Builders of waterjet cells trim carpets, headliners and other moulded car parts. They need a six-axis robot arm that hangs above the work, so that the floor stays free for fixtures and the catcher tank. A robot maker will sell it to them from a catalogue, with its mounting.

The cell's frame offers a level steel pad that faces down, and the mounting is welded to it on site. The robot's first axis must point 45° below level. The builders already have a six-axis servo cabinet. The cutting head's valve needs regulated pilot air, and the head needs 24 V signals; both must be brought along the arm.

The air is full of spray and grit, and the robot works two or three shifts. Price matters as it does for any mid-priced industrial robot, but a stopped line costs the user more. Whatever a crash spoils must therefore be cheap and easy to reach.

| Target or limit | Value |
|---|---|
| Yearly volume | 1,500 |
| Payload | 20 kg |
| Reach, first axis to wrist centre | 1,667 mm |
| Load moment on axes 4, 5 and 6 | 39.2, 39.2 and 19.6 N m |
| Travel, axes 1 to 3 | ±150°, 220° and 250° in all |
| Travel, axes 4 to 6 | ±180°, ±120°, ±360° |
| Speed | 150°/s on axes 1 to 3, 300°/s on axes 4 to 6 |
| Repeatability | ±0.1 mm |
| Mass with mounting | 350 kg at most |
| Protection | IP54 |
| Tool face | ISO 9409-1-50-4-M6 |
| Frame pad | 350 x 350 mm |
| Supply | 200 V three-phase, 24 V DC for brakes |
| Axes 1 to 3 | mechanical stops beyond the working travel |

**Design reasoning**

## What a leaning base does to the loads

The wrist moments place the load: 39.2 / (20 x 9.81) = 0.2 m from the wrist centre, and 0.1 m off the last axis.

I budget 65 kg for the base, 70 for the turret, 27 for the upper arm, 38 for the elbow with two drives, 14 for the forearm and 6 for the wrist. With the arm stretched level, J2 holds 9.81 x (20 x 1.72 + 6 x 1.52 + 14 x 1.27 + 38 x 0.85 + 27 x 0.385) = 1,020 N m.

On a floor, gravity puts nothing on J1. Here its axis leans 45°. With the arm out sideways each lever grows by 0.15 m, the turret adds 70 kg at about 0.09 m, and J1 holds 9.81 x 0.707 x 126 kg m = 870 N m. So J1 needs a drive of J2's size.

## A plain chain of links

A balancer would relieve J2, but its spring suits one direction of gravity. As J1 turns by 90°, J2's load falls to 71%, and the spring then pushes too hard. A parallel link would bring J3's motor and reducer, 13.3 kg, down to the shoulder and save 13.3 x 0.77 x 9.81 = 100 N m. It locks up before 180° of elbow travel, and the brief wants 250°. I use a serial arm and pay with a larger J2.

The links are 150 mm out to the shoulder, 770 mm of upper arm, and 740 mm of forearm set 100 mm off the elbow. Reach is 150 + 770 + √(740² + 100²) = 1,667 mm.

## Six drives

All motors are bought AC servos with spring brakes and absolute pulse coders, good for 5,000 rpm.

- **J1 and J2:** 9.5 N m motors. J1 has a 116:28 spur stage and a 35:1 hollow cycloidal reducer, 145:1 in all; J2 has a solid one of 141:1. The amplifier holds them to 980 and 1,070 N m rated, against 870 and 1,020. At 165°/s J1's motor turns at 27.5 x 145 = 3,990 rpm.
- **J3:** 136:1 and 410 N m. With the elbow's mass centred about 80 mm off the axis, the load is 9.81 x (20 x 0.95 + 6 x 0.75 + 14 x 0.5 + 38 x 0.08) = 330 N m.
- **J4 and J5:** 71:1 and 70:1 in gears, for 120 and 60 N m against 39.2.
- **J6:** a 50:1 strain-wave unit, for 24 N m against 19.6.

The reducers' own bearings carry J1, J2, J3 and J6. J4 runs on two angular contact bearings, J5 on a matched pair.

## Iron below the shoulder, aluminium beyond it

Base and turret load no axis beyond J1, so they are ductile iron. Everything from the upper arm on hangs on J2, so its main castings are A356 in temper T6. At 1,500 sets a year, patterns and cores pay; die-casting tools for a link some 980 mm long would not. The castings get 1 to 2° of draft on most walls and 3 mm or more of stock on most machined faces. Seats that must agree are cut in one set-up. The six reducer seats of J1 to J3 are 136 to 200 mm wide, and each is gauged once its casting has cooled. Bored 10 °C too warm, J2's seat in the upper arm would shrink by 168 x 10 x 0.0000215 = 0.036 mm, nearly all of the 0.040 mm that H7 allows.

Aluminium limits the screws. J2's output is held by twelve M12 at 36 kN each. Under an 18 mm head on a 13 mm hole that is 36,000 / 122 = 295 MPa, about what the casting bears. At a friction of 0.15 they hold 0.15 x 36 x (9 x 72 + 3 x 52) = 4,340 N m, against J2's peak of 2,700.

The mounting is a 300 x 250 x 8 tube, mitred and welded to a plate faced to 28 mm. Stiffness settles its size. The stretched arm puts about 1,500 N m on it, which bends it over 480 mm and moves the tool, 2 m out, by 1.5 million x 480 x 2,000 / (210,000 x 116 million) = 0.06 mm. A 150 mm square tube with the same wall would be strong enough, but would move it by 0.45 mm.

## Play at the wrist

J5's motor lies inside the forearm. Putting it behind the elbow would need concentric shafts through J4, where the wrist's cables have to go. A bevel pair and two spur stages lead to the wrist.

The spur gears are 16MnCr5, hobbed and case-hardened; the bevel pair is bought. The wrist's spur gears also get ground flanks and graded pinions, with 0.02 mm of play in most meshes. I estimate 2.4 minutes of arc at J5, or 0.07 mm at the flange, 100 mm out.

## Stops that are meant to be spoiled

Each stop bears its own drive's peak and yields in a crash:

- **J1:** a steel dog in the base's rim takes 2,450 / 0.164 = 15 kN.
- **J2:** two steel rings on a dowelled spine take 2,700 / 0.157 = 17 kN each.
- **J3:** a mild steel pin with a polyurethane ring takes 1,030 / 0.124 = 8.3 kN.

All three are screwed on from outside the gear rooms. A rigid cast lug would pass the whole blow to the castings.

## Cables that turn with the arm

The harness runs through the middle of J1 and J3, and loops round J2 on the outside. J1 winds it by 170° on 370 mm, or 460° a metre; J3 by 140° on 290 mm, or 480°. I choose cables and hose that bear 500°. Clips grip it where the twist ends.

Along the upper arm it lies in a trough under a sheet cover. The wrist's leads pass through the hollow J4 spindle, and J6's own leads lie in a loose coil round J5. Power and pulse coders have separate plugs at the base. The air regulator and the tool socket sit at the elbow.

Lip seals close the gear rooms, and O-rings or liquid gasket the fixed joints. At the wrist's neck a V-ring keeps grit off the lip seal.

## Building and servicing it

Cable brackets, clamps and the harness cover are laser-cut and bent; shafts, tubes and sleeves are turned. Bearings, seals, connectors and reducers are bought.

The turret goes onto the base with J1's reducer, followed by J2's drive and the upper arm. Elbow and forearm are built on benches. J4's rear bearing slips in from behind after the gearbox is shut, so a picked shim can set its preload. The harness is laid next, with all clamps off. Then the gear rooms are greased and the arm is bolted to its plate by four M16.

In service, J1 to J5 are greased through nipples, and the cells that keep the turn counts are changed from outside the base.

## Check against the brief

- **Volume:** the processes suit 1,500 a year. Price: not costed; castings and drives must be priced before release.
- **Payload and moments:** met on rated torque at every axis but J2, which isn't shown yet, at 1,020 of 1,070 N m. That is 5% in hand on budgeted masses, so the finished links must be weighed. If they are too heavy, they must be lightened or J2 given a larger reducer.
- **Reach:** met, 1,667 mm.
- **Travel:** met, with ±170°, 250°, 280°, ±200°, ±140° and ±450°.
- **Speed:** met by gearing, with 165, 165, 175, 350, 340 and 520°/s.
- **Repeatability:** to be tested. J5's play alone is 0.07 mm at the flange, and grows with a longer tool.
- **Mass:** met by budget: 220 kg of arm and 84 of mounting make 304 kg, of 350 allowed.
- **IP54:** to be tested. First the J1 cable tube needs a seal that lets the harness twist freely, as it is open into the base behind the live sockets.
- **Lean, tool face and supply:** met, with a 45° mitre, four M6 on a 50 mm circle, and 200 V motors with 24 V brakes.
- **Pilot air and signals:** missed. Both end at the elbow, while the brief wants them brought along the arm. Before release, a hose and a signal cable must be run on along the forearm to the cutting head. J6's motor and reducer fill its middle, so they have to pass outside the wrist. Their path, their clips and the loops that let J4 turn by ±180°, J5 by ±120° and J6 by ±360° have still to be worked out, and then tested over the travel of all three.
- **Two or three shifts:** to be tested, once the life of gears, bearings and reducers has been worked out for the buyer's cycle.
- **Frame pad:** met; the tube leaves 25 mm or more all round for its weld.
- **Stops:** fitted on J1 to J3, 0.3 to 3° past the travel above, and changed without opening a gear room; their behaviour in a crash is to be tested.

Weak spots that stay open: the harness works within 4% of its twist limit at J3. In a crash J3 may overrun by some 8°, which winds it to 148 / 0.29 = 510° a metre, past that limit. It needs a longer free length, or cables and hose that bear more. The wrist axes have only software limits; what an overrun does to their leads has to be worked out. Reducer seats wider than 100 mm must each be gauged. The model still lacks the hose and signal cable from the elbow to the cutting head.

design.py (build123d, millimetres) builds the pieces and their assembly, and ends with product, the parts list, where each made piece names the folder of its shop programs. Its other words: bodies: what moves as one, the first standing still; joins: how the copies of a body hold; joints: a tree, each at 0 in the pose drawn; stops: copies that meet at the end of a range; couples: gears, screws, belts and cables; order: each copy with the way it comes from, and how far; show: about six seconds of the product at work; stands: false if it is held, hung or bolted down; mounted: what a wall, door or bench holds; yearly: how many are made in a year; spec: the ratings, loads, sizes and flows of such a product; drives: what moves each axis; tools: tool points with their payload; harnesses: wires and cables with their ends, holds and runs, cut to length; tolerances: datums, sizes and fits that matter, by piece. Part 1 of 5:

FILE: design.py
"""Six-axis industrial arm for 20 kg and 1667 mm of reach, hung at 45 degrees under a waterjet cell's frame."""

import math
from collections import namedtuple
from functools import cache
from itertools import count

from build123d import *


# Each link is drawn in its own frame: x forward, y to the robot's left, z away from the mounting face.
# A machined feature names the side that the tool comes from, and the levels at which it starts and ends.
Holes = namedtuple("Holes", "side points d start end kind")  # kind: drill, tap, ream, sink, chamfer, mill, face, or seat (H7)
Flat = namedtuple("Flat", "side outline start end kind")  # kind: face (open all round) or pocket
Gear = namedtuple("Gear", "module teeth shift start end backlash")  # backlash: what comes off each tooth
# outer and inner: (diameter, level at which it ends), in turn; tapers: (level, drop) where a lip seal is led on
Round = namedtuple("Round", "start outer inner tapers", defaults=[()])
Key = namedtuple("Key", "shaft width height depth start end")  # DIN 6885 A
Bearing = namedtuple("Bearing", "bore outside width")
Motor = namedtuple("Motor", "square flange pilot pilot_h circle screw shaft shaft_l stator brake cap cap_l")
Strip = namedtuple("Strip", "thickness legs angles outline holes windows")  # holes: (leg, along, across, diameter)
Clip = namedtuple("Clip", "bore reach thickness width screw")  # reach: from the screw to the middle of the loop
Module = namedtuple("Module", "slots rows cavity pitch")  # of a connector; slots: its length in the frame; rows: the contacts in each


def ring(count, circle, first=0.0, centre=(0, 0)):
    """Points spaced evenly on a circle of that diameter."""
    return [polar(circle / 2, first + 360 * k / count, centre) for k in range(count)]


def polar(radius, angle, centre=(0, 0)):
    return centre[0] + radius * math.cos(math.radians(angle)), centre[1] + radius * math.sin(math.radians(angle))


def oblong(u0, u1, v0, v1, r):
    """An outline is the circles (u, v, radius) that it wraps anticlockwise; a negative radius is a hollow."""
    return [(u0 + r, v0 + r, r), (u1 - r, v0 + r, r), (u1 - r, v1 - r, r), (u0 + r, v1 - r, r)]


def corners(*points):
    """The outline through anticlockwise corners (u, v, radius)."""
    circles = []
    for before, (u, v, r), after in zip(points[-1:] + points, points, points[1:] + points[:1]):
        back, on = ((Vector(p[0], p[1]) - Vector(u, v)).normalized() for p in (before, after))
        centre = Vector(u, v) + (back + on) * (r / abs(back.cross(on).Z))
        circles.append((centre.X, centre.Y, math.copysign(r, on.cross(back).Z)))
    return circles


def mirrored(*half):
    """The outline through these corners and their images across the u axis."""
    return corners(*half, *[(u, -v, r) for u, v, r in half[::-1]])


def swung(outline, angle, centre):
    """The outline turned by that angle about its origin, which is then set on the centre."""
    return [(*polar(v, angle + 90, polar(u, angle, centre)), r) for u, v, r in outline]


def disc(centre, r):
    return [(*polar(0.005, 90 * k, centre), r - 0.005) for k in range(4)]


def tip(gear):
    return gear.module * (gear.teeth + 2 + 2 * gear.shift)


def centres(a, b):
    return a.module * (a.teeth + b.teeth) / 2


# ---- Axes, and the angles as drawn
SHOULDER_OUT, SHOULDER_UP, UPPER_ARM, ELBOW_UP, FOREARM, FLANGE_OUT = 150, 525, 770, 100, 740, 100
TILT = 45
POSE = {"J1": 3.5, "J2": -46.5, "J3": 176, "J4": 0, "J5": 90, "J6": -45}
TRAVEL = {"J1": (-170, 170), "J2": (-90, 160), "J3": (-70, 210), "J4": (-200, 200), "J5": (-140, 140), "J6": (-450, 450)}
STOPS_AT = {"J2": (-91, 160.3), "J3": (-73, 213)}  # where the stoppers touch; the J1 dog meets its lug 1 degree past each end

# ---- Shop sizes
AXIS = [(0, 0)]
STOCK, DRAFT, LEAD_IN = 3, 1.5, 0.5
PILOT_PLAY, DOWEL_PLAY, GLUE_GAP = 0.04, 0.03, 0.02
BEARING_GRIP, LIGHT_GRIP, HUB_GRIP, RING_GRIP = 0.01, 0.02, 0.03, 0.09
END_FLOAT, NIP, SEAL_TAPER = 0.3, 0.03, 20
GEAR_FLOAT = 0.5  # behind the bearings of the J1 and J3 centre gears, which the reducers locate endwise
BACKLASH = 0.05  # J1 and J3, where the reducer divides it by 35, and the J4 pinion, which runs out with its motor's shaft
# The wrist's gears have ground flanks, and their other pinions are graded by tooth thickness to suit the measured centres:
# 0.02 in each of those meshes. The play is 1.4 minutes of arc at J4 and 2.4 at J5.
WRIST_BACKLASH = 0.01
PITCH = {3: 0.5, 4: 0.7, 5: 0.8, 6: 1, 8: 1.25, 10: 1.5, 12: 1.75, 13.157: 1.337, 16: 2}
CLEAR = {3: 3.4, 4: 4.5, 5: 5.5, 6: 6.6, 8: 9, 10: 11, 12: 13, 16: 18}
CAP_HEAD = {3: (5.5, 2.5), 4: (7, 3), 5: (8.5, 4), 6: (10, 5), 8: (13, 6), 10: (16, 8), 12: (18, 10), 16: (24, 14)}  # ISO 4762: head, key
SHEET_K = 0.38

# ---- Stopper of J2: two steel rings on a spine, which is dowelled to the upper arm and runs between two cast lugs
# A ring bears the drive's 17 kN. In a crash it flattens at 22 to 33 kN, takes up the 480 J of full load and speed in 18 of its 30 mm,
# and the stopper is replaced. The joint then sees 5200 N m, and the dowels press on the arm with 140 MPa.
CRUSH_RING, STOPPER_R, STOPPER_NECK, STOPPER_DOWEL = Bearing(30, 44, 20), 157, 12, (16, 60)
CRUSH_RINGS_AT = (104, 76)  # angles on the upper arm
STOPPER_SPINE = oblong(-14, 14, STOPPER_R - 31, STOPPER_R + 31, 5)

# ---- Stopper of J3: a polyurethane ring, stretched on the leg of a mild steel pin, runs between two cast lugs
# The lugs meet the leg near its tip. It bears the drive's force; in a crash it bends over, and pin and ring are replaced.
BUFFER, BUFFER_STRETCH = Bearing(15.5, 44, 20), 0.5
J3_BUFFER = (124, 7)  # radius and angle on the elbow housing
STOP_PIN_D, STOP_PIN_DEPTH, STOP_PIN_ACROSS, STOP_STUD_IN = 30, 26, 13, 12
STOP_LEG_D, STOP_LEG_ROOT, STOP_LEG_FLARE, STOP_LEG_END = BUFFER.bore + BUFFER_STRETCH, 4.5, 1.5, 26
STOP_PIN = Round(-STOP_PIN_DEPTH, [(STOP_PIN_D - LIGHT_GRIP, 0), (STOP_LEG_D + 2 * STOP_LEG_FLARE, STOP_LEG_ROOT), (STOP_LEG_D, STOP_LEG_END)], [], [(STOP_LEG_ROOT, STOP_LEG_FLARE)])
STOP_PIN_FLATS = [Flat("+Z", swung(oblong(STOP_PIN_ACROSS / 2, STOP_PIN_D / 2 + 2, -10, 10, 4.5), angle, AXIS[0]), STOP_LEG_END, STOP_LEG_END - 6, "pocket") for angle in (0, 180)]
STOP_PIN_THREAD = Holes("-Z", AXIS, 10, STOP_PIN.start, STOP_PIN.start + STOP_STUD_IN + 2 * PITCH[10], "tap")  # for a set screw, which is the pin's stud

# ---- Servo motors, each with brake and absolute pulse coder
MAIN_MOTOR = Motor(130, 12, 110, 6, 145, 8, 24, 36, 128, 44, 96, 44)
J3_MOTOR = Motor(90, 8, 80, 5, 100, 6, 14, 30, 105, 35, 76, 35)
J4_MOTOR = J3_MOTOR._replace(stator=68, shaft_l=26)
J5_MOTOR = Motor(60, 6, 50, 3, 70, 5, 9, 24, 62, 28, 50, 22)
J6_MOTOR = J5_MOTOR._replace(stator=52)
TAPPED_SHAFTS = (MAIN_MOTOR, J3_MOTOR, J6_MOTOR)

# ---- Pedestal
PLATE_X, PLATE_Y, PLATE_T, PLATE_STOCK = (-226, 242), 238, 28, 2  # faced, drilled and tapped after welding
# The tube stands on the J1 axis. Its 8 mm fillet has 13 mm of land or more, and its walls pass 27 mm from the threads.
TUBE_X, TUBE_WALL, TUBE_R, TUBE_RISE = 300, 8, 24, 480
TUBE_Y = 250  # leaves room for the weld between the bolts
PLATE_OUTLINE = oblong(*PLATE_X, -PLATE_Y, PLATE_Y, 4)
PLATE_MIDDLE = Flat("+Z", oblong(-90, 90, -90, 90, 20), PLATE_STOCK, 0, "round")  # stays as rolled, in the hollow of the base
PLATE_FIXTURE_HOLES = Holes("+Z", ring(8, 150), 8.5, PLATE_STOCK, -PLATE_T, "drill")  # they also vent the tube

# ---- Base
FOOT, FOOT_T, BOLT_PITCH, BASE_H, DECK_UNDER = 354, 20, 320, 235, 200
DRUM_R, RIM_R, DRUM_STEP, SWELL_HALF = 171, 155, (132, 185), 85
BOX_BACK, BOX_HALF, BOX_H, BASE_WALL = -188, 118, 222, 11
WINDOW = oblong(-88, 88, 46, 196, 10)
J1_FOOT = 221  # face of the J1 reducer's carrier
BASE_BOLTS = [(x * BOLT_PITCH / 2, y * BOLT_PITCH / 2) for x in (-1, 1) for y in (-1, 1)]
PLATE_THREADS = Holes("+Z", BASE_BOLTS, 16, 0, -PLATE_T, "tap")
BASE_SOLE = Flat("-Z", oblong(-195, 185, -185, 185, 5), -5, 0, "face")
BASE_DECK = Holes("-Z", AXIS, 164, DECK_UNDER - 4, DECK_UNDER, "mill")
BASE_RIM = Flat("+Z", oblong(-195, 160, -160, 160, 5), BASE_H + 4, BASE_H, "face")
BASE_WELL = Holes("+Z", AXIS, 230, BASE_H, J1_FOOT + 4, "mill")
BASE_SEAT = Holes("+Z", AXIS, 176, BASE_WELL.end, J1_FOOT, "seat")
BASE_THROAT = Holes("+Z", AXIS, 102, J1_FOOT, DECK_UNDER - 1, "mill")
BASE_CARRIER_HOLES = Holes("+Z", ring(12, 140, 15), CLEAR[10], J1_FOOT, DECK_UNDER, "drill")
BASE_DOWEL_HOLE = Holes("+Z", [(70, 0)], 8, J1_FOOT, J1_FOOT - 10, "ream")
BASE_CLAMP_HOLES = Holes("+Z", ring(6, 196), 8.5, BASE_WELL.end + STOCK, DECK_UNDER - 4, "drill")  # hold it on the fixture
BASE_PLUG_THREADS = Holes("+Z", BASE_CLAMP_HOLES.points, 10, BASE_WELL.end, BASE_WELL.end - 13, "tap")
BASE_RIM_THREADS = Holes("+Z", [polar(138, s * a) for s in (1, -1) for a in (40, 75, 110, 145)], 10, BASE_H, BASE_H - 16, "tap")
BASE_STEP = Holes("+Z", AXIS, 246, BASE_H, BASE_H - 3, "mill")
BASE_MARK_LAND = Flat("+Z", oblong(96, 170, -46, 46, 10), BASE_H, BASE_H - 1.5, "pocket")  # for the J1 zero mark
# The dog stands in a slot in the rim, and a lug of the turret meets its tip. Its leg bears the drive's 15 kN; in a crash it bends at 23 kN,
# takes up some 700 J, and is replaced.
DOG_X, DOG_T, DOG_HALF, DOG_LEG, DOG_UNDER, DOG_FOOT, DOG_TOP = -164, 25, 44, 24, 220, 240, 311
DOG_SIDE = [(DOG_HALF, DOG_UNDER, 1), (DOG_HALF, DOG_FOOT, 2), (DOG_LEG / 2, DOG_FOOT, 5), (DOG_LEG / 2, DOG_TOP, 2)]
DOG = corners(*DOG_SIDE, *[(-y, z, r) for y, z, r in DOG_SIDE[::-1]])
BASE_DOG_SLOT = Flat("+Z", oblong(BOX_BACK - 14, DOG_X + DOG_T / 2 + 7, -DOG_HALF - 0.15, DOG_HALF + 0.15, 6), BASE_H, DOG_UNDER, "pocket")
BASE_DOG_THREADS = Holes("+Z", [(DOG_X, -27), (DOG_X, 27)], 12, DOG_UNDER, DECK_UNDER - 4, "tap")
DOG_HOLES = Holes("-Z", BASE_DOG_THREADS.points, CLEAR[12], DOG_UNDER, DOG_FOOT, "drill")
J1_PORT_AT, J1_OUTLET_Z = (0, -74), 211  # the grease leaves through the reducer's carrier and the deck
J1_OUTLET_PORT = Holes("+Z", [J1_PORT_AT], 8.5, J1_FOOT, J1_OUTLET_Z, "drill")
J1_OUTLET_THREAD = Holes("-Y", [(0, J1_OUTLET_Z)], 12, -RIM_R - 1, 14 - RIM_R, "tap")
J1_OUTLET_WAY = J1_OUTLET_THREAD._replace(d=10.3, end=J1_PORT_AT[1], kind="drill")
BASE_BOLT_SPOTS = Holes("+Z", BASE_BOLTS, 36, FOOT_T + 4, FOOT_T, "mill")
BASE_BOLT_HOLES = Holes("-Z", BASE_BOLTS, CLEAR[16], -4, FOOT_T + 3, "drill")
BASE_BACK = Flat("-X", oblong(-140, 140, -5, 242, 2), BOX_BACK - 4, BOX_BACK, "face")
PANEL, PANEL_T = oblong(-107, 107, 28, 214, 6), 4
PANEL_THREADS = Holes("-X", [(y, z) for y in (-98, 98) for z in (38, 121, 204)], 6, BOX_BACK, BOX_BACK + 12, "tap")

# ---- J1: hollow cycloidal reducer of 35:1 behind a spur stage
J1_REDUCER = 35
J1_FLANGE, TABLE_UNDER, TABLE_TOP, TABLE_R = 322, 302, 380, 134
J1_WHEEL_TEETH, J1_PINION_TEETH = Gear(1.5, 116, 0, 334, 352, BACKLASH), Gear(1.5, 28, 0, 26, 47, BACKLASH)
J1_MOTOR_AT = (0, -centres(J1_WHEEL_TEETH, J1_PINION_TEETH))
J1_BEARING, J1_SEAL, J1_SHOULDER = Bearing(80, 100, 10), Bearing(68, 85, 8), 357

# ---- Turret
SHOULDER = [(SHOULDER_OUT, SHOULDER_UP)]
TURRET_DRUM_R, TURRET_BACK, J2_MOTOR_FACE, J2_FLANGE = 130, -6, 28, 90
J2_ROOM_FLOOR = J2_MOTOR_FACE + 25  # as cast; it keeps the motor's blind threads out of the grease
COLUMN = [(60, 330, 14), (150, 336, 20), (180, 332, 10), (*SHOULDER[0], TURRET_DRUM_R - 1), (26, 420, -20)]
TURRET_RIB = corners((-28, 360, 5), (100, 360, 5), (100, 560, 5), (30, 550, 20), (-28, 450, 20))
DECK = corners((-157, 0, 60), (-152, -42, 30), (-74, -104, 20), (-71, -180, 14), (71, -180, 14), (75, 0, 20), (0, 122, 20), (-153, 126, 18))
TURRET_HEM = Holes("-Z", AXIS, 298, TABLE_UNDER - 5, TABLE_UNDER + 1, "mill")
TURRET_SKIRT = Holes("-Z", AXIS, 252, TURRET_HEM.end, J1_FLANGE, "mill")
TURRET_J1_SEAT = Holes("-Z", AXIS, 200, J1_FLANGE, 331, "seat")
TURRET_GEAR_ROOM = Holes("-Z", AXIS, 184, 331, 356, "mill")
TURRET_BEARING_SEAT = Holes("-Z", AXIS, J1_BEARING.outside, 356, J1_SHOULDER + J1_BEARING.width + GEAR_FLOAT, "seat")
TURRET_SEAL_SEAT = Holes("-Z", AXIS, J1_SEAL.outside, TURRET_BEARING_SEAT.end, 377, "seat")
TURRET_THROAT = Holes("-Z", AXIS, 72, 377, TABLE_TOP + 8, "mill")
TURRET_J1_THREADS = Holes("-Z", [p for p in ring(16, 232) if abs(p[0]) > 1], 10, J1_FLANGE, J1_FLANGE + 19, "tap")
J1_LUG, J1_LUG_HALF = oblong(128, 183, DOG_TOP - 12, 330, 3), 11.5
TURRET_MOTOR_PAD = Flat("+Z", oblong(-84, 84, -192, J1_MOTOR_AT[1] + 67, 10), TABLE_TOP + 7, TABLE_TOP, "pocket")
TURRET_J1_PILOT = Holes("+Z", [J1_MOTOR_AT], MAIN_MOTOR.pilot, TABLE_TOP, TABLE_TOP - 7, "seat")
TURRET_PINION_ROOM = Holes("+Z", [J1_MOTOR_AT], 50, TABLE_TOP - 7, 330, "mill")
TURRET_J1_MOTOR_THREADS = Holes("+Z", ring(4, MAIN_MOTOR.circle, 45, J1_MOTOR_AT), 8, TABLE_TOP, TABLE_TOP - 15, "tap")
TURRET_GUARD_PAD = Flat("+Z", oblong(-170, -40, 40, 140, 10), TABLE_TOP + 7, TABLE_TOP, "pocket")
TURRET_EYE_THREAD = Holes("+Z", [(-137, 111)], 10, TABLE_TOP, 353, "tap")
CLAMP_AT, CLAMP_PITCH = (-106, 88), 72
TURRET_CLAMP_THREADS = Holes("+Z", [(CLAMP_AT[0] + s * CLAMP_PITCH / 2, CLAMP_AT[1]) for s in (-1, 1)], 5, TABLE_TOP, TABLE_TOP - 12, "tap")
TURRET_GUARD_THREADS = TURRET_CLAMP_THREADS._replace(points=[(x, 63) for x, _ in TURRET_CLAMP_THREADS.points])
TURRET_J2_FACE = Holes("+Y", SHOULDER, 264, J2_FLANGE + 4, J2_FLANGE, "mill")
J2_LUG_TOP = 111
TURRET_LUG_FLANKS = TURRET_J2_FACE._replace(start=J2_LUG_TOP, end=TURRET_J2_FACE.start)
CRUSH_RING_WAY = oblong(STOPPER_R - 42, STOPPER_R + 42, -CRUSH_RING.outside / 2, CRUSH_RING.outside / 2, 10)
TURRET_STOP_FACES = [Flat("+Y", swung(CRUSH_RING_WAY, at - stop, SHOULDER[0]), J2_LUG_TOP + 1, J2_FLANGE + 1, "pocket") for at, stop in zip(CRUSH_RINGS_AT, STOPS_AT["J2"])]
TURRET_J2_SEAT = Holes("+Y", SHOULDER, 190, J2_FLANGE, J2_FLANGE - 9, "seat")
TURRET_J2_THREADS = Holes("+Y", ring(16, 222, 11.25, SHOULDER[0]), 10, J2_FLANGE, J2_FLANGE - 22, "tap")
TURRET_J2_MOTOR_PAD = Holes("-Y", SHOULDER, 176, J2_MOTOR_FACE - 4, J2_MOTOR_FACE, "mill")
TURRET_J2_PILOT = Holes("-Y", SHOULDER, MAIN_MOTOR.pilot, J2_MOTOR_FACE, J2_ROOM_FLOOR + 1, "seat")
TURRET_J2_MOTOR_THREADS = Holes("-Y", ring(4, MAIN_MOTOR.circle, 45, SHOULDER[0]), 8, J2_MOTOR_FACE, J2_MOTOR_FACE + 15, "tap")
J1_MARK_PAD = TABLE_R + 3
TURRET_GREASE_SPOT = Holes("+Y", [(0, 340)], 18, J1_MARK_PAD, TABLE_R, "mill")
TURRET_GREASE_THREAD = Holes("+Y", TURRET_GREASE_SPOT.points, 6, TABLE_R, TABLE_R - 10, "tap")
TURRET_GREASE_WAY = Holes("+Y", TURRET_GREASE_SPOT.points, 5, TABLE_R, 90, "drill")
J2_INLET_THREAD = Holes("-Y", [polar(78, 90, SHOULDER[0])], 6, J2_MOTOR_FACE, J2_MOTOR_FACE + 9, "tap")
J2_INLET_WAY = J2_INLET_THREAD._replace(d=5, end=TURRET_J2_PILOT.end, kind="drill")

# ---- Upper arm; J2 is a solid cycloidal reducer of 141:1
J2_REDUCER = 141
ELBOW = [(0, UPPER_ARM)]
ARM_BACK, ARM_PARTING, ARM_FACE, ARM_ELBOW_BACK, ARM_WALL = 114, 160, 215, 132, 13
ARM_FLANK = [(-80.5, 55, 200), (375, 320, -300), (153, 585, -80), (-1, 700, 100)]
ARM_OUTLINE = [(0, 9, 119), *ARM_FLANK, (0, UPPER_ARM, 102), *[(-x, z, r) for x, z, r in ARM_FLANK[::-1]]]
ARM_FLATS = [(40, -98, 8), (83, -92, 8), (120, -30, 8), (120, 66, 30), (100, 120, 8), (40, 0, 8)]
SHOULDER_DISH = [(0, 0, 94), (42, 104, 42), (-42, 104, 42)]
ELBOW_DISH = [(0, UPPER_ARM, 70), (-40, 690, 30), (-20, 640, 16), (20, 640, 16), (40, 690, 30)]
TROUGH_SIDE = [(41, 149, 16), (41, 240, 8), (27, 254, 8), (27, 542, 8), (41, 556, 8), (41, 640, 24)]
TROUGH, TROUGH_FLOOR = corners(*TROUGH_SIDE, *[(-x, z, r) for x, z, r in TROUGH_SIDE[::-1]]), 185
ARM_WINDOWS = (290, 500)
ARM_PADS = [(66, 161, ARM_FACE - 4, 15), (55, 626, ARM_FACE + 1, 11)]  # for clamping, each with a round datum: x, z, top and half width
COVER_UNDER, COVER_MIDDLE, COVER_SCREWS = 219, 397, [(x, z) for x in (-38, 38) for z in (264, 530)]
ARM_SHOULDER_FACE, SHOULDER_DISH_FLOOR, ELBOW_DISH_FLOOR, J2_SPOT = 200, 194, 210, 191
J2_CARRIER, J3_CARRIER = 164, 184
ARM_J2_FLOOR = Holes("-Y", AXIS, 184, J2_CARRIER - 8, J2_CARRIER - 4, "mill")
ARM_J2_SEAT = Holes("-Y", AXIS, 168, J2_CARRIER - 4, J2_CARRIER, "seat")
ARM_J3_FLOOR = Holes("-Y", ELBOW, 152, J3_CARRIER - 8, J3_CARRIER - 4, "mill")
ARM_J3_SEAT = Holes("-Y", ELBOW, 136, J3_CARRIER - 4, J3_CARRIER, "seat")
ARM_J2_DOWEL_HOLE = Holes("-Y", [(0, 64)], 8, J2_CARRIER, J2_CARRIER + 10, "ream")
ARM_J3_DOWEL_HOLE = Holes("-Y", [polar(59, 180, ELBOW[0])], 8, J3_CARRIER, J3_CARRIER + 10, "ream")
ARM_PLUG_SEATS = Holes("-Y", [(0, z) for z in ARM_WINDOWS], 56, ARM_BACK, ARM_BACK + 9, "seat")
ARM_STOP_PAD = Flat("-Y", oblong(-30, 30, STOPPER_R - 42, STOPPER_R + 42, 10), ARM_BACK - STOCK - 1, ARM_BACK - 1, "pocket")
ARM_STOP_DOWEL_HOLES = Holes("-Y", [(0, STOPPER_R + z) for z in (-18, 18)], STOPPER_DOWEL[0] - HUB_GRIP, ARM_STOP_PAD.end, ARM_STOP_PAD.end + STOPPER_DOWEL[1] - CRUSH_RING.width, "ream")
ARM_STOP_THREAD = Holes("-Y", [(0, STOPPER_R)], 8, ARM_STOP_PAD.end, ARM_STOP_PAD.end + 22, "tap")
STOPPER_FACE = ARM_STOP_PAD.end - CRUSH_RING.width
STOPPER_DOWEL_HOLES = ARM_STOP_DOWEL_HOLES._replace(d=STOPPER_DOWEL[0] + DOWEL_PLAY, start=STOPPER_FACE, end=ARM_STOP_PAD.end + 1)
STOPPER_SPOT = Holes("-Y", ARM_STOP_THREAD.points, 14, STOPPER_FACE, STOPPER_FACE + 8.5, "mill")
STOPPER_HOLE = Holes("-Y", ARM_STOP_THREAD.points, CLEAR[8], STOPPER_SPOT.end, ARM_STOP_PAD.end, "drill")
J3_LUG, J3_LUG_END = (32, 38), 112  # across and along the buffer's way
ARM_J2_SPOT = Holes("+Y", AXIS, 168, ARM_SHOULDER_FACE, J2_SPOT, "mill")
ARM_J2_RECESS = Holes("+Y", AXIS, 76, J2_SPOT, J2_SPOT - 6, "mill")
ARM_J2_HOLES = Holes("+Y", [polar(r, a + b) for a in (30, 150, 270) for r, b in ((72, -15), (72, 0), (72, 15), (52, 0))], CLEAR[12], J2_SPOT, J2_CARRIER, "drill")
ARM_J2_PLUGS = Holes("+Y", [polar(72, 334), polar(64, 206)], 10, J2_SPOT, J2_CARRIER, "tap")
ARM_J3_SPOT = Holes("+Y", ELBOW, 144, ARM_FACE + 1, 207, "mill")
ARM_J3_MOUTH = Holes("+Y", ELBOW, 74, 207, J3_CARRIER - 1, "mill")
ARM_J3_HOLES = Holes("+Y", ring(8, 118, 22.5, ELBOW[0]), CLEAR[10], 207, J3_CARRIER, "drill")
ARM_J3_PLUG = Holes("+Y", [polar(50, 0, ELBOW[0])], 12, 207, J3_CARRIER, "tap")
ARM_COVER_PADS = Holes("+Y", COVER_SCREWS, 24, COVER_UNDER + 4, COVER_UNDER, "mill")
ARM_COVER_THREADS = Holes("+Y", COVER_SCREWS, 8, COVER_UNDER, COVER_UNDER - 17, "tap")

# ---- J3: hollow cycloidal reducer of 34:1 behind a spur stage; J4: two spur stages
J3_REDUCER = 34
J3_FLANGE, J3_MOTOR_FACE = 112, 60
J3_WHEEL_TEETH, J3_PINION_TEETH = Gear(1.25, 96, 0, 84, 98, BACKLASH), Gear(1.25, 24, 0, 23, 40, BACKLASH)
J3_MOTOR_WAY = -40
J3_MOTOR_AT = polar(centres(J3_WHEEL_TEETH, J3_PINION_TEETH), J3_MOTOR_WAY)
J3_MOTOR_SCREWS = ring(4, J3_MOTOR.circle, J3_MOTOR_WAY + 45, J3_MOTOR_AT)
J3_BEARING, J3_SEAL, J3_SHOULDER = Bearing(55, 72, 9), Bearing(48, 62, 7), 82
J4_MOTOR_FACE = 94
J4_PINION_TEETH, J4_FIRST_TEETH = Gear(1, 12, 0.4, 136, 150, BACKLASH), Gear(1, 100, -0.4, 137, 149, WRIST_BACKLASH)
J4_SHAFT_TEETH, J4_WHEEL_TEETH = Gear(1.25, 14, 0.4, 156, 180, WRIST_BACKLASH), Gear(1.25, 120, -0.4, 158, 178, WRIST_BACKLASH)
J4_AT = (0, ELBOW_UP)
J4_SHAFT_AT = polar(centres(J4_SHAFT_TEETH, J4_WHEEL_TEETH), 180, J4_AT)
J4_MOTOR_WAY = 125
J4_MOTOR_AT = polar(centres(J4_PINION_TEETH, J4_FIRST_TEETH), J4_MOTOR_WAY, J4_SHAFT_AT)
J4_FRONT_BEARING, J4_REAR_BEARING, J4_SHAFT_BEARING = Bearing(100, 125, 13), Bearing(50, 80, 16), Bearing(12, 28, 8)
J4_NEEDLE_BEARING = Bearing(12, 19, 12)  # runs on the countershaft itself, which slips into it and floats
# The spindle's bearings stand back to back. The rear one slips in from behind with the gearbox shut, and the lock nut draws it up to a shim.
J4_SHIM = Bearing(50.1, 58, 1)  # its thickness is picked to preload the bearings
J4_NUT, J4_NUT_PITCH = Bearing(50, 68, 13), 1.5
J4_REAR_SHOULDER, J4_FRONT_SHOULDER, J4_CAP_FACE, J4_CORE_D = 116, 183, 80, 72
J4_FRONT_SEAL, J4_REAR_SEAL = Bearing(110, 130, 8), Bearing(45, 62, 8)

# ---- Elbow housing and gearbox cover
ELBOW_DRUM_R, GEARBOX_BACK, GEARBOX_FLOOR, GEARBOX_FRONT, GEARBOX_COVER_T = 92, 122, 135, 198, 8
GEARBOX = corners((94, 58, 12), (94, 142, 12), (40, 195, 12), (0, 196, 200), (-36, 195, 30), (-146, 172, 16), (-156, 82, 24), (-118, 36, 24), (-40, 5, 24), (0, 4, 200), (40, 5, 12))
GEAR_ROOM = [(*J4_AT, 80), (*J4_MOTOR_AT, 17), (*J4_SHAFT_AT, 55)]
ELBOW_WEB = corners((-20, -58, 20), (126, -50, 14), (160, 22, 30), (194, 58, 10), (194, 140, 6), (112, 146, 20), (-20, 58, 20))
J3_MOTOR_BOSS = [(*p, 12) for p in J3_MOTOR_SCREWS]
GEARBOX_SCREWS = [(86, 62), (86, 138), (37, 187), (-35, 187), (-88, 176), (-137, 165), (-147, 86), (-113, 43), (-38, 13), (37, 13)]
GEARBOX_DOWELS = [(62, 162), (-74, 29)]
ELBOW_FACE = Flat("+Y", oblong(-98, 98, -98, 98, 5), J3_FLANGE + 4, J3_FLANGE, "face")
ELBOW_J3_SEAT = Holes("+Y", AXIS, 150, J3_FLANGE, 105, "seat")
ELBOW_GEAR_ROOM = Holes("+Y", AXIS, 130, 105, 82, "mill")
ELBOW_BEARING_SEAT = Holes("+Y", AXIS, J3_BEARING.outside + GLUE_GAP, 82, J3_SHOULDER - J3_BEARING.width - GEAR_FLOAT, "seat")
ELBOW_SEAL_SEAT = Holes("+Y", AXIS, J3_SEAL.outside, ELBOW_BEARING_SEAT.end, 64, "seat")
ELBOW_THROAT = Holes("+Y", AXIS, 52, 64, 55, "mill")
ELBOW_J3_THREADS = Holes("+Y", ring(16, 168, J3_MOTOR_WAY)[1:], 6, J3_FLANGE, J3_FLANGE - 15, "tap")
ELBOW_STOP_SPOT = Holes("+Y", [polar(*J3_BUFFER)], BUFFER.outside + 10, 99, 96, "mill")
ELBOW_STOP_SEAT = Holes("+Y", ELBOW_STOP_SPOT.points, STOP_PIN_D, ELBOW_STOP_SPOT.end, ELBOW_STOP_SPOT.end - STOP_PIN_DEPTH, "seat")
ELBOW_STOP_THREAD = Holes("+Y", ELBOW_STOP_SPOT.points, 10, ELBOW_STOP_SEAT.end, ELBOW_STOP_SEAT.end - 16, "tap")
ELBOW_MOTOR_PAD = Flat("-Y", [(*p, 16) for p in J3_MOTOR_SCREWS], J3_MOTOR_FACE - 4, J3_MOTOR_FACE, "pocket")
ELBOW_J3_PILOT = Holes("-Y", [J3_MOTOR_AT], J3_MOTOR.pilot, J3_MOTOR_FACE, J3_MOTOR_FACE + 6, "seat")
ELBOW_PINION_ROOM = Holes("-Y", [J3_MOTOR_AT], 36, J3_MOTOR_FACE + 6, 102, "mill")
ELBOW_J3_MOTOR_THREADS = Holes("-Y", J3_MOTOR_SCREWS, 6, J3_MOTOR_FACE, J3_MOTOR_FACE + 14, "tap")
J3_INLET_THREAD = Holes("-Y", [(32, 30)], 6, J3_MOTOR_FACE, J3_MOTOR_FACE + 9, "tap")
J3_INLET_WAY = J3_INLET_THREAD._replace(d=5, end=ELBOW_GEAR_ROOM.end, kind="drill")
ELBOW_FRONT = Flat("+X", oblong(-162, 100, -2, 202, 5), GEARBOX_FRONT + 8, GEARBOX_FRONT, "face")
ELBOW_SHAFT_SEAT = Holes("+X", [J4_SHAFT_AT], J4_SHAFT_BEARING.outside + GLUE_GAP, GEARBOX_FLOOR, 127, "seat")
ELBOW_SHAFT_RELIEF = Holes("+X", [J4_SHAFT_AT], 23, 127, 125, "mill")
ELBOW_COVER_THREADS = Holes("+X", GEARBOX_SCREWS, 5, GEARBOX_FRONT, GEARBOX_FRONT - 15, "tap")
ELBOW_DOWEL_HOLES = Holes("+X", GEARBOX_DOWELS, 6, GEARBOX_FRONT, GEARBOX_FRONT - 10, "ream")
ELBOW_CAP_FACE = Holes("-X", [J4_AT], 110, J4_CAP_FACE - 4, J4_CAP_FACE, "face")
# The rear bearing's seat is bored right through from the joint face, in the set-up of the dowels; a screwed thrust ring is its shoulder.
THRUST_RING_D, THRUST_RING_T = 104, 5
ELBOW_THRUST_LAND = Holes("+X", [J4_AT], THRUST_RING_D + 2, GEARBOX_FLOOR + 1, GEARBOX_FLOOR - THRUST_RING_T - 1, "mill")
ELBOW_J4_BEARING_SEAT = Holes("+X", [J4_AT], J4_REAR_BEARING.outside, ELBOW_THRUST_LAND.end, J4_CAP_FACE - 1, "seat")
ELBOW_J4_LEAD_IN = Holes("-X", [J4_AT], J4_REAR_BEARING.outside, J4_CAP_FACE, J4_REAR_SHOULDER, "chamfer")
SEAL_CAP_CIRCLE = 92
ELBOW_THRUST_THREADS = Holes("+X", ring(6, SEAL_CAP_CIRCLE, 0, J4_AT), 4, ELBOW_THRUST_LAND.end, ELBOW_THRUST_LAND.end - 13, "tap")
ELBOW_CAP_THREADS = Holes("-X", ring(4, SEAL_CAP_CIRCLE, 45, J4_AT), 4, J4_CAP_FACE, J4_CAP_FACE + 11, "tap")
ELBOW_J4_PAD = Flat("-X", oblong(J4_MOTOR_AT[0] - 60, J4_MOTOR_AT[0] + 48, J4_MOTOR_AT[1] - 62, J4_MOTOR_AT[1] + 62, 10), J4_MOTOR_FACE - 8, J4_MOTOR_FACE, "pocket")
ELBOW_J4_PILOT = Holes("-X", [J4_MOTOR_AT], J4_MOTOR.pilot, J4_MOTOR_FACE, J4_MOTOR_FACE + 6, "seat")
ELBOW_J4_PINION_ROOM = Holes("-X", [J4_MOTOR_AT], 30, J4_MOTOR_FACE + 6, GEARBOX_FLOOR + 5, "mill")
ELBOW_J4_MOTOR_THREADS = Holes("-X", ring(4, J4_MOTOR.circle, 45, J4_MOTOR_AT), 6, J4_MOTOR_FACE, J4_MOTOR_FACE + 14, "tap")
GEARBOX_FACE = GEARBOX_FRONT + GEARBOX_COVER_T
LID_FRONT = Flat("+X", ELBOW_FRONT.outline, GEARBOX_FACE + 5, GEARBOX_FACE, "face")
LID_SEAL_SEAT = Holes("+X", [J4_AT], J4_FRONT_SEAL.outside, GEARBOX_FACE, 197, "seat")
LID_BEARING_SEAT = Holes("+X", [J4_AT], J4_FRONT_BEARING.outside + GLUE_GAP, LID_SEAL_SEAT.end, J4_FRONT_SHOULDER, "seat")
LID_THROAT = Holes("+X", [J4_AT], 117, J4_FRONT_SHOULDER, 175, "mill")
LID_SCREW_SPOTS = Holes("+X", GEARBOX_SCREWS, 10, GEARBOX_FACE, GEARBOX_FACE - 4, "mill")
LID_SCREW_HOLES = Holes("+X", GEARBOX_SCREWS, CLEAR[5], GEARBOX_FACE - 4, GEARBOX_FRONT - STOCK, "drill")
LID_GREASE_THREADS = Holes("+X", [(-72, 158), (-112, 72)], 6, GEARBOX_FACE, GEARBOX_FRONT - STOCK, "tap")
LID_BOSS = [(*J4_AT, 72), (*J4_SHAFT_AT, 24)]
LID_BOSS_FACE = Flat("-X", oblong(-112, 76, 24, 176, 5), 175, 179, "face")
LID_SHAFT_MOUTH = Holes("-X", [J4_SHAFT_AT], 24, LID_BOSS_FACE.end, 181, "mill")
LID_PLUG_SEAT = Holes("+X", [J4_SHAFT_AT], 22, GEARBOX_FACE, GEARBOX_FACE - 7, "seat")  # lets the needle seat be bored in the set-up of the dowels
LID_SHAFT_SEAT = Holes("+X", [J4_SHAFT_AT], J4_NEEDLE_BEARING.outside - HUB_GRIP, LID_PLUG_SEAT.end, LID_SHAFT_MOUTH.end + 1.5, "seat")
LID_SHAFT_THROAT = Holes("+X", [J4_SHAFT_AT], 15, LID_SHAFT_SEAT.end, LID_SHAFT_MOUTH.end - 1, "mill")
LID_DOWEL_HOLES = Holes("+X", GEARBOX_DOWELS, 6, GEARBOX_FACE, GEARBOX_FRONT - 1, "ream")

# ---- J5: a bevel pair and two spur stages, the first over an idler
BEVEL_MODULE, BEVEL_TEETH, BEVEL_FACE, BEVEL_BACKLASH = 1, (20, 50), 8, 0.03
J5_INPUT_TEETH, J5_IDLER_TEETH, J5_FIRST_TEETH = Gear(1, 15, 0.3, 78, 88, WRIST_BACKLASH), Gear(1, 31, -0.3, 79.5, 88, WRIST_BACKLASH), Gear(1, 89, 0.3, 79, 88, WRIST_BACKLASH)
J5_SHAFT_TEETH, J5_WHEEL_TEETH = Gear(1.25, 15, 0.3, 62, 79, WRIST_BACKLASH), Gear(1.25, 71, -0.3, 65, 78, WRIST_BACKLASH)
J5_SHAFT_X = FOREARM - centres(J5_SHAFT_TEETH, J5_WHEEL_TEETH)
J5_IDLER_X = J5_SHAFT_X - centres(J5_IDLER_TEETH, J5_FIRST_TEETH)
J5_INPUT_X = J5_IDLER_X - centres(J5_INPUT_TEETH, J5_IDLER_TEETH)
J5_MOTOR_FACE, J5_MOTOR_Y, J5_FLOOR = 562, -4, -36
J5_BEARING, J5_SEAL = Bearing(50, 65, 7), Bearing(55, 63, 5)
J5_SHAFT_BEARING, J5_BEVEL_BEARING, J5_INPUT_BEARING, J5_IDLER_BEARING = Bearing(12, 24, 6), Bearing(10, 26, 8), Bearing(10, 22, 6), Bearing(8, 22, 7)

# ---- Forearm and its covers
WRIST = [(FOREARM, 0)]
FOREARM_END, FOREARM_BORE, FORK_ROOT = 207, 84, 641
FOREARM_ROWS = [(FOREARM_END - STOCK, 50, 50, 2), (375, 50, 50, 2), (445, 52, 48, 3.4), (510, 54, 48, 7), (FORK_ROOT + 10, 54, 48, 7)]  # x, half across, half high, fullness
CHEEK_IN, CHEEK_FLOOR, CHEEK_OUT, CHEEK_COVER_T, SIDE_FACE = -50, -61.3, -89, 10, 52
CHEEK = [(482, 0, 32), (600, -8, 50), (FOREARM, 0, 58), (600, 8, 50)]
CHEEK_SCREWS = [(455, 0), *[(x, s * z) for s in (1, -1) for x, z in ((530, 38), (600, 53), (670, 53), (FOREARM, 53), (786, 26))]]
SIDE_SCREWS = [(x, z) for x in (452, 527, 618) for z in (-39, 39)]
MOTOR_ROOM = mirrored((444, -33, 6), (614, -33, 10), (635, -15.5, 10))
SEAL_LAND_D = 100  # as cast; the J6 reducer swings round it 5 mm clear
SCOOP_D, SCOOP_SPAN = 100, (60, 160)  # hollows in the fork's root, which take the adapter disc at both ends of J5
FOREARM_BUTT = Flat("-X", oblong(-54, 54, -54, 54, 5), FOREARM_END - 4, FOREARM_END, "face")
FOREARM_SEAT = Holes("-X", AXIS, 60, FOREARM_END, FOREARM_END + 6, "seat")
FOREARM_THREADS = Holes("-X", ring(8, 78, 22.5), 8, FOREARM_END, FOREARM_END + 19, "tap")
FOREARM_BUTT_DOWEL_HOLE = Holes("-X", [(39, 0)], 6, FOREARM_END, FOREARM_END + 9, "ream")
FOREARM_CHEEK_FACE = Flat("-Y", oblong(445, 803, -62, 62, 5), CHEEK_OUT - 6, CHEEK_OUT, "face")
FOREARM_CHEEK_FLOOR = Flat("-Y", [(J5_INPUT_X, 0, 20), (FOREARM, 0, 44)], CHEEK_FLOOR - 4, CHEEK_FLOOR, "pocket")
FOREARM_J5_SEAT = Holes("-Y", WRIST, J5_BEARING.outside + GLUE_GAP, CHEEK_FLOOR, -47, "seat")
RETAINER_D, RETAINER_BORE, RETAINER_T = 84, 60, 3
J5_RINGS_END = 2 * J5_BEARING.width - FOREARM_J5_SEAT.end
# The pair is 13.5 to 14 wide. A shim on its outer rings is picked so that the retainer nips them as it seats on the floor.
RETAINER_SHIM = Bearing(RETAINER_BORE, J5_BEARING.outside - 0.1, NIP - CHEEK_FLOOR - J5_RINGS_END)
FOREARM_RETAINER_THREADS = Holes("-Y", ring(6, 74, 30, WRIST[0]), 3, CHEEK_FLOOR, CHEEK_FLOOR + 8, "tap")
FOREARM_SHAFT_SEAT = Holes("-Y", [(J5_SHAFT_X, 0)], J5_SHAFT_BEARING.outside + GLUE_GAP, CHEEK_FLOOR, -55, "seat")
FOREARM_SHAFT_RELIEF = Holes("-Y", [(J5_SHAFT_X, 0)], 19, -55, -54, "mill")
FOREARM_PIN_HOLE = Holes("-Y", [(J5_IDLER_X, 0)], 8, CHEEK_FLOOR, -49, "ream")

FOREARM_BEVEL_SEAT = Holes("-Y", [(J5_INPUT_X, 0)], J5_BEVEL_BEARING.outside + GLUE_GAP, CHEEK_FLOOR, -40, "seat")
FOREARM_BEVEL_THROAT = Holes("-Y", [(J5_INPUT_X, 0)], 22, -40, -31, "mill")
FOREARM_CHEEK_THREADS = Holes("-Y", CHEEK_SCREWS, 4, CHEEK_OUT, CHEEK_OUT + 12, "tap")
FOREARM_DOWEL_HOLES = Holes("-Y", [(635, 53), (705, -53)], 4, CHEEK_OUT, CHEEK_OUT + 7, "ream")
FOREARM_SIDE_FACE = Flat("+Y", oblong(400, 650, -52, 52, 5), SIDE_FACE + 6, SIDE_FACE, "face")
FOREARM_SIDE_THREADS = Holes("+Y", SIDE_SCREWS, 5, SIDE_FACE, SIDE_FACE - 15, "tap")
FOREARM_SIDE_DOWEL_HOLES = Holes("+Y", [(470, -39), (600, 39)], 4, SIDE_FACE, SIDE_FACE - 8, "ream")  # centre the neck's seals on J5
FOREARM_CASE_PAD = Flat("+Y", mirrored((548, -32, 10), (613.5, -32, 10), (634, -15, 10)), J5_FLOOR + 4, J5_FLOOR, "pocket")
FOREARM_CASE_HOLES = Holes("-Y", [(J5_INPUT_X - x, s * z) for x, z in ((20, 25), (32, 14)) for s in (-1, 1)], CLEAR[4], CHEEK_FLOOR, J5_FLOOR + STOCK, "drill")
FOREARM_CASE_SPOTS = [Flat("-Y", [(*p, 5.5) for p in FOREARM_CASE_HOLES.points[k::2]], CHEEK_FLOOR - 4, CHEEK_FLOOR, "pocket") for k in (0, 1)]
FOREARM_CASE_DOWEL_HOLES = Holes("-Y", [(J5_INPUT_X - 26, s * 19.5) for s in (-1, 1)], 5, CHEEK_FLOOR, J5_FLOOR + 0.2, "ream")
# Grease is led to the bevel pinion first, and from there through the spur gears to the outlet at the wrist
J5_INLET_AT = (J5_INPUT_X - 32, 0)
FOREARM_GREASE_WAY = Holes("-Y", [J5_INLET_AT], 6.6, CHEEK_OUT, J5_FLOOR, "drill")
FOREARM_GREASE_RETURNS = Holes("-Y", [(J5_INPUT_X + 6, s * 22) for s in (-1, 1)], 6.6, CHEEK_FLOOR - 2, J5_FLOOR, "drill")
FOREARM_BOSS_FACE = Holes("+Y", WRIST, 124, -36, -42, "mill")
FOREARM_SEAL_SEAT = Holes("+Y", WRIST, J5_SEAL.outside, FOREARM_BOSS_FACE.end, -48, "seat")
SIDE_PLATE_T, SIDE_COVER_TOP, TIE_AT = 3, 82, (566, 14)
SIDE_WINDOW = oblong(456, TIE_AT[0] - 16, -26, 26, 10)  # reaches past the plug of the J5 pulse coder
SIDE_COVER_FOOT = SIDE_FACE + SIDE_PLATE_T
SIDE_COVER = [(448, -36, 11), (616, -27, 20), (680, -98, -60), (FOREARM, 0, 39), (680, 98, -60), (616, 27, 20), (448, 36, 11)]
SIDE_HOLLOW = [(478, -14, 12), (700, -56, -30), (FOREARM, 0, 32), (700, 56, -30), (478, 14, 12)]
SIDE_CLIP_THREAD = Holes("+Y", [(688, -8.5)], 4, SIDE_COVER_FOOT, SIDE_FACE, "tap")
SIDE_DOWEL_HOLES = FOREARM_SIDE_DOWEL_HOLES._replace(start=SIDE_COVER_FOOT, end=SIDE_FACE)
CLIP_SPACER = 10  # lifts the outer end of the J6 leads' coil over the clip that turns with the wrist
SPACER_THREAD = Holes("+Z", AXIS, 4, CLIP_SPACER, CLIP_SPACER - 7.5, "mill")
SIDE_COVER_SOLE = Flat("-Y", oblong(432, 784, -52, 52, 5), SIDE_COVER_FOOT - 5, SIDE_COVER_FOOT, "face")
SIDE_COVER_SPOTS = Holes("+Y", SIDE_SCREWS, 17, SIDE_COVER_TOP + 1, 70, "mill")
SIDE_COVER_THREADS = Holes("-Y", [(685, -33), (685, 33)], 4, SIDE_COVER_FOOT, SIDE_COVER_FOOT + 9, "tap")  # draw the side plate tight beyond the fork
SIDE_COVER_HOLES = Holes("+Y", SIDE_SCREWS, CLEAR[5], SIDE_COVER_SPOTS.end, SIDE_COVER_FOOT, "drill")

# ---- Wrist; J6 is a strain-wave unit of 50:1
J6_REDUCER = 50
WRIST_HALF_Y, WRIST_HALF_Z, WRIST_REAR, WRIST_FRONT, WRIST_TAIL, J6_MOTOR_FACE = 40, 46, -30, 55, -84, 36
CAP_EDGE = 4  # the cap swings 5 mm clear of the fork's root, both as cast
WRIST_ROOM = oblong(-33, 33, -33, 33, 9)
WRIST_FRONT_FACE = Flat("+X", oblong(-52, 52, -52, 52, 5), WRIST_FRONT + 5, WRIST_FRONT, "face")
WRIST_J6_SEAT = Holes("+X", AXIS, 60, WRIST_FRONT, WRIST_FRONT - 4, "seat")
WRIST_PILOT = Holes("+X", AXIS, J6_MOTOR.pilot, WRIST_FRONT - 4, J6_MOTOR_FACE - 4, "seat")
WRIST_J6_THREADS = Holes("+X", ring(8, 76, 22.5), 4, WRIST_FRONT, WRIST_FRONT - 11, "tap")
WRIST_REAR_FACE = Flat("-X", WRIST_FRONT_FACE.outline, WRIST_REAR - 5, WRIST_REAR, "face")
WRIST_MOTOR_PAD = Flat("-X", oblong(-32, 32, -32, 32, 9), J6_MOTOR_FACE - 4, J6_MOTOR_FACE, "pocket")
WRIST_MOTOR_THREADS = Holes("+X", ring(4, J6_MOTOR.circle, 45), 5, WRIST_FRONT, J6_MOTOR_FACE, "tap")
WRIST_CAP_THREADS = Holes("-X", [(y, z) for y in (-22, 22) for z in (-38.5, 38.5)], 4, WRIST_REAR, WRIST_REAR + 12, "tap")
WRIST_HUB_FACE = Holes("-Y", AXIS, 70, -51, -47, "mill")
WRIST_HUB_SEAT = Holes("-Y", AXIS, 20, -47, -43, "seat")
WRIST_HUB_THREADS = Holes("-Y", ring(6, 36), 6, -47, -33, "tap")
WRIST_DOWEL_HOLE = Holes("-Y", [(0, 18)], 4, -47, -40, "ream")
WRIST_HUB_D, WRIST_NECK_D, WRIST_NECK_END = 50, 38, 56
# Two seals shut the neck, with grease between them: a V-ring keeps grit off a lip seal. Both run on stainless steel
NECK_LIP_SEAL, NECK_HOUSING_FACE, NECK_SPIGOT_D = Bearing(42, 52, 4), 46.5, 56
NECK_SEAL = Bearing(NECK_LIP_SEAL.bore - 1, NECK_LIP_SEAL.bore + 10, 8)  # free sizes: it is stretched on the sleeve and presses on the housing
NECK_SLEEVE_END, NECK_SEAL_FLOOR, NECK_HOUSING_END = WRIST_NECK_END - 0.5, NECK_HOUSING_FACE + 2.5, SIDE_COVER_FOOT - 0.5
NECK_SLEEVE = Round(WRIST_HALF_Y, [(NECK_LIP_SEAL.bore, NECK_SLEEVE_END)], [(WRIST_NECK_D - RING_GRIP, NECK_SLEEVE_END)], [(NECK_SLEEVE_END, 0.75)])
NECK_HOUSING = Round(NECK_HOUSING_FACE, [(74, SIDE_FACE), (NECK_SPIGOT_D - 0.2, NECK_HOUSING_END)], [(NECK_LIP_SEAL.bore + 1.5, NECK_SEAL_FLOOR), (NECK_LIP_SEAL.outside, NECK_HOUSING_END)])
NECK_HOUSING_HOLES = Holes("-Z", ring(4, 65, 45), CLEAR[3], NECK_HOUSING_FACE, SIDE_FACE, "drill")
SIDE_HOUSING_THREADS = Holes("+Y", [(FOREARM + x, z) for x, z in NECK_HOUSING_HOLES.points], 3, SIDE_COVER_FOOT, SIDE_FACE, "tap")
WRIST_NECK_FACE = Holes("+Y", AXIS, 50, WRIST_NECK_END + 4, WRIST_NECK_END, "mill")
WRIST_NECK_BORE = Holes("+Y", [(0, -4)], 22, WRIST_NECK_END, 31, "mill")
WRIST_CLIP_THREAD = Holes("+Y", [(0, 12)], 4, WRIST_NECK_END, WRIST_NECK_END - 8, "tap")
CAP_SOLE = Flat("+X", WRIST_FRONT_FACE.outline, WRIST_REAR + 5, WRIST_REAR, "face")
CAP_SPOTS = Holes("-X", WRIST_CAP_THREADS.points, 8, WRIST_TAIL - 1, WRIST_TAIL + 14, "mill")
CAP_HOLES = Holes("+X", WRIST_CAP_THREADS.points, CLEAR[4], WRIST_REAR, CAP_SPOTS.end, "drill")

# ---- Reducers, bought: case, carrier and input
J1_CASE = Round(229, [(214, 308), (250, J1_FLANGE), (200 - PILOT_PLAY, 324), (195, 328), (200 - PILOT_PLAY, 330)], [(176.1, 255), (168.1, 290), (176.1, 330)])
J1_CARRIER_BODY = Round(J1_FOOT, [(176 - PILOT_PLAY, 254.9), (168, 290.1), (176, 328)], [(68.1, 235), (72.8, 239), (68.1, 246), (72, 295.9), (112.1, 328)])
J1_SUN = Round(296, [(112, J1_WHEEL_TEETH.start)], [(78, J1_WHEEL_TEETH.start)])
J2_CASE = Round(82, [(190 - PILOT_PLAY, 84), (185, 88), (190 - PILOT_PLAY, J2_FLANGE), (244, 112), (182, 156)], [(168.1, 104), (160.1, 134), (168.1, 156)])
J2_CARRIER_BODY = Round(84, [(168, 103.9), (160, 134.1), (168 - PILOT_PLAY, J2_CARRIER)], [(28.1, 152), (70, J2_CARRIER)])
J2_INPUT = Round(J2_MOTOR_FACE + 9, [(42, 83.9), (28, 160)], [(MAIN_MOTOR.shaft, 66), (CLEAR[6], 154), (11, 160)])
J3_CASE = Round(106, [(150 - PILOT_PLAY, 107.6), (147, 110.4), (150 - PILOT_PLAY, J3_FLANGE), (182, 124), (150, 174)], [(136.1, 132), (130.1, 156), (136.1, 174)])
J3_CARRIER_BODY = Round(108, [(136, 131.9), (130, 156.1), (136 - PILOT_PLAY, J3_CARRIER)], [(84.1, 130.1), (52, 174), (48.1, 178), (51.2, 181), (48.1, J3_CARRIER)])
J3_SUN = Round(J3_WHEEL_TEETH.end, [(84, 130)], [(56, 130)])
J6_FACE = 88
J6_CASE = Round(WRIST_FRONT - 3.5, [(60 - PILOT_PLAY, WRIST_FRONT), (86, 62), (84, 92.5)], [(44, 63.9), (64.1, 72), (68.1, 82), (64.1, 92.5)])
J6_OUTPUT = Round(64, [(64, 72.1), (68, 81.9), (64, J6_FACE)], [(40.1, 74), (10, 84), (24, J6_FACE)])
J6_WAVE = Round(J6_MOTOR_FACE + 6, [(20, 58), (40, 73.9)], [(J6_MOTOR.shaft, 62), (CLEAR[3], 65), (8, 73.9)])
J1_CASE_HOLES = TURRET_J1_THREADS._replace(d=CLEAR[10], start=308, end=J1_FLANGE, kind="drill")
J1_CARRIER_THREADS = Holes("-Z", BASE_CARRIER_HOLES.points, 10, J1_FOOT, J1_FOOT + 23, "tap")
J1_DOWEL_HOLE = BASE_DOWEL_HOLE._replace(side="-Z", end=J1_FOOT + 11)
J1_GREASE_PORT = Holes("-Z", [J1_PORT_AT], 8, J1_FOOT, J1_CARRIER_BODY.outer[-1][1], "drill")
J1_TUBE_THREADS = Holes("-Z", ring(4, 79, 45), 4, J1_FOOT, J1_FOOT + 9, "tap")
J1_SUN_THREADS = Holes("+Z", ring(6, 98), 5, J1_WHEEL_TEETH.start, J1_WHEEL_TEETH.start - 11, "tap")
J2_CASE_SPOTS = Holes("+Z", ring(16, 222, 11.25), 17.5, 112, 101, "mill")
J2_CASE_HOLES = Holes("+Z", J2_CASE_SPOTS.points, CLEAR[10], 101, J2_FLANGE, "drill")
J2_CARRIER_THREADS = Holes("+Z", [(x, -z) for x, z in ARM_J2_HOLES.points], 12, J2_CARRIER, J2_CARRIER - 22, "tap")
J2_DOWEL_HOLE = Holes("+Z", [(x, -z) for x, z in ARM_J2_DOWEL_HOLE.points], 8, J2_CARRIER, J2_CARRIER - 11, "ream")
J3_DOWEL_HOLE = Holes("+Z", [(x, 0) for x, _ in ARM_J3_DOWEL_HOLE.points], 8, J3_CARRIER, J3_CARRIER - 11, "ream")
J2_GREASE_PORTS = Holes("+Z", [(x, -z) for x, z in ARM_J2_PLUGS.points], 8, J2_CARRIER, J2_CARRIER_BODY.start, "drill")
J3_GREASE_PORT = Holes("+Z", [(x, 0) for x, _ in ARM_J3_PLUG.points], 8, J3_CARRIER, J3_CARRIER_BODY.start, "drill")
J3_CASE_HOLES = Holes("+Z", [(x, -z) for x, z in ELBOW_J3_THREADS.points], CLEAR[6], 124, J3_FLANGE, "drill")
J3_CARRIER_THREADS = Holes("+Z", [(x, z - UPPER_ARM) for x, z in ARM_J3_HOLES.points], 10, J3_CARRIER, J3_CARRIER - 20, "tap")
J3_TUBE_THREADS = Holes("+Z", ring(4, 59, 45), 4, J3_CARRIER, J3_CARRIER - 10, "tap")
J3_SUN_THREADS = Holes("-Z", ring(6, 72), 4, J3_SUN.start, J3_SUN.start + 10, "tap")
J6_CASE_SPOTS = Holes("+Z", WRIST_J6_THREADS.points, 7.4, 92.5, 76, "mill")
J6_CASE_HOLES = Holes("+Z", WRIST_J6_THREADS.points, CLEAR[4], 76, WRIST_FRONT, "drill")
J6_OUTPUT_THREADS = Holes("+Z", ring(8, 44, 22.5), 4, J6_FACE, J6_FACE - 10, "tap")

# ---- Turned pieces
J1_TUBE = Round(J1_FOOT - 5, [(88, J1_FOOT), (J1_SEAL.bore, TABLE_TOP + 6)], [(60, TABLE_TOP + 6)], [(TABLE_TOP + 6, 2)])
J1_TUBE_HOLES = Holes("-Z", J1_TUBE_THREADS.points, CLEAR[4], J1_TUBE.start, J1_FOOT, "drill")
J1_WHEEL = Round(331, [(78 - PILOT_PLAY, J1_WHEEL_TEETH.start), (tip(J1_WHEEL_TEETH), J1_WHEEL_TEETH.end), (85, J1_SHOULDER), (J1_BEARING.bore + BEARING_GRIP, 366)], [(70, 366)])
J1_WHEEL_SPOTS = Holes("+Z", J1_SUN_THREADS.points, 10, J1_WHEEL_TEETH.end, 346, "mill")
J1_WHEEL_HOLES = Holes("+Z", J1_SUN_THREADS.points, CLEAR[5], 346, J1_WHEEL_TEETH.start, "drill")
# A hardened washer bridges the bore of the J1 and the J3 pinion, clear of the shaft's end, and clamps it to the shaft's shoulder
J1_WASHER, J1_WASHER_SEAT = Bearing(6.4, 30, 5), MAIN_MOTOR.shaft_l + 1
J3_WASHER, J3_WASHER_SEAT = Bearing(5.3, 19, 4), J3_MOTOR.shaft_l + 1
J1_PINION = Round(9, [(37, J1_PINION_TEETH.start), (tip(J1_PINION_TEETH), J1_PINION_TEETH.end)], [(MAIN_MOTOR.shaft, J1_WASHER_SEAT), (31, J1_PINION_TEETH.end)])
J3_TUBE = Round(56, [(J3_SEAL.bore, J3_CARRIER), (68, J3_CARRIER + 4)], [(42, J3_CARRIER + 4)], [(56, 1.75)])
J3_TUBE_HOLES = Holes("+Z", J3_TUBE_THREADS.points, CLEAR[4], J3_CARRIER + 4, J3_CARRIER, "drill")
J3_WHEEL = Round(74, [(J3_BEARING.bore + BEARING_GRIP, J3_SHOULDER), (60, J3_WHEEL_TEETH.start), (tip(J3_WHEEL_TEETH), J3_WHEEL_TEETH.end), (56 - PILOT_PLAY, 101)], [(50, 101)])
J3_WHEEL_SPOTS = Holes("-Z", J3_SUN_THREADS.points, 8, J3_WHEEL_TEETH.start, 89, "mill")
J3_WHEEL_HOLES = Holes("-Z", J3_SUN_THREADS.points, CLEAR[4], 89, J3_WHEEL_TEETH.end, "drill")
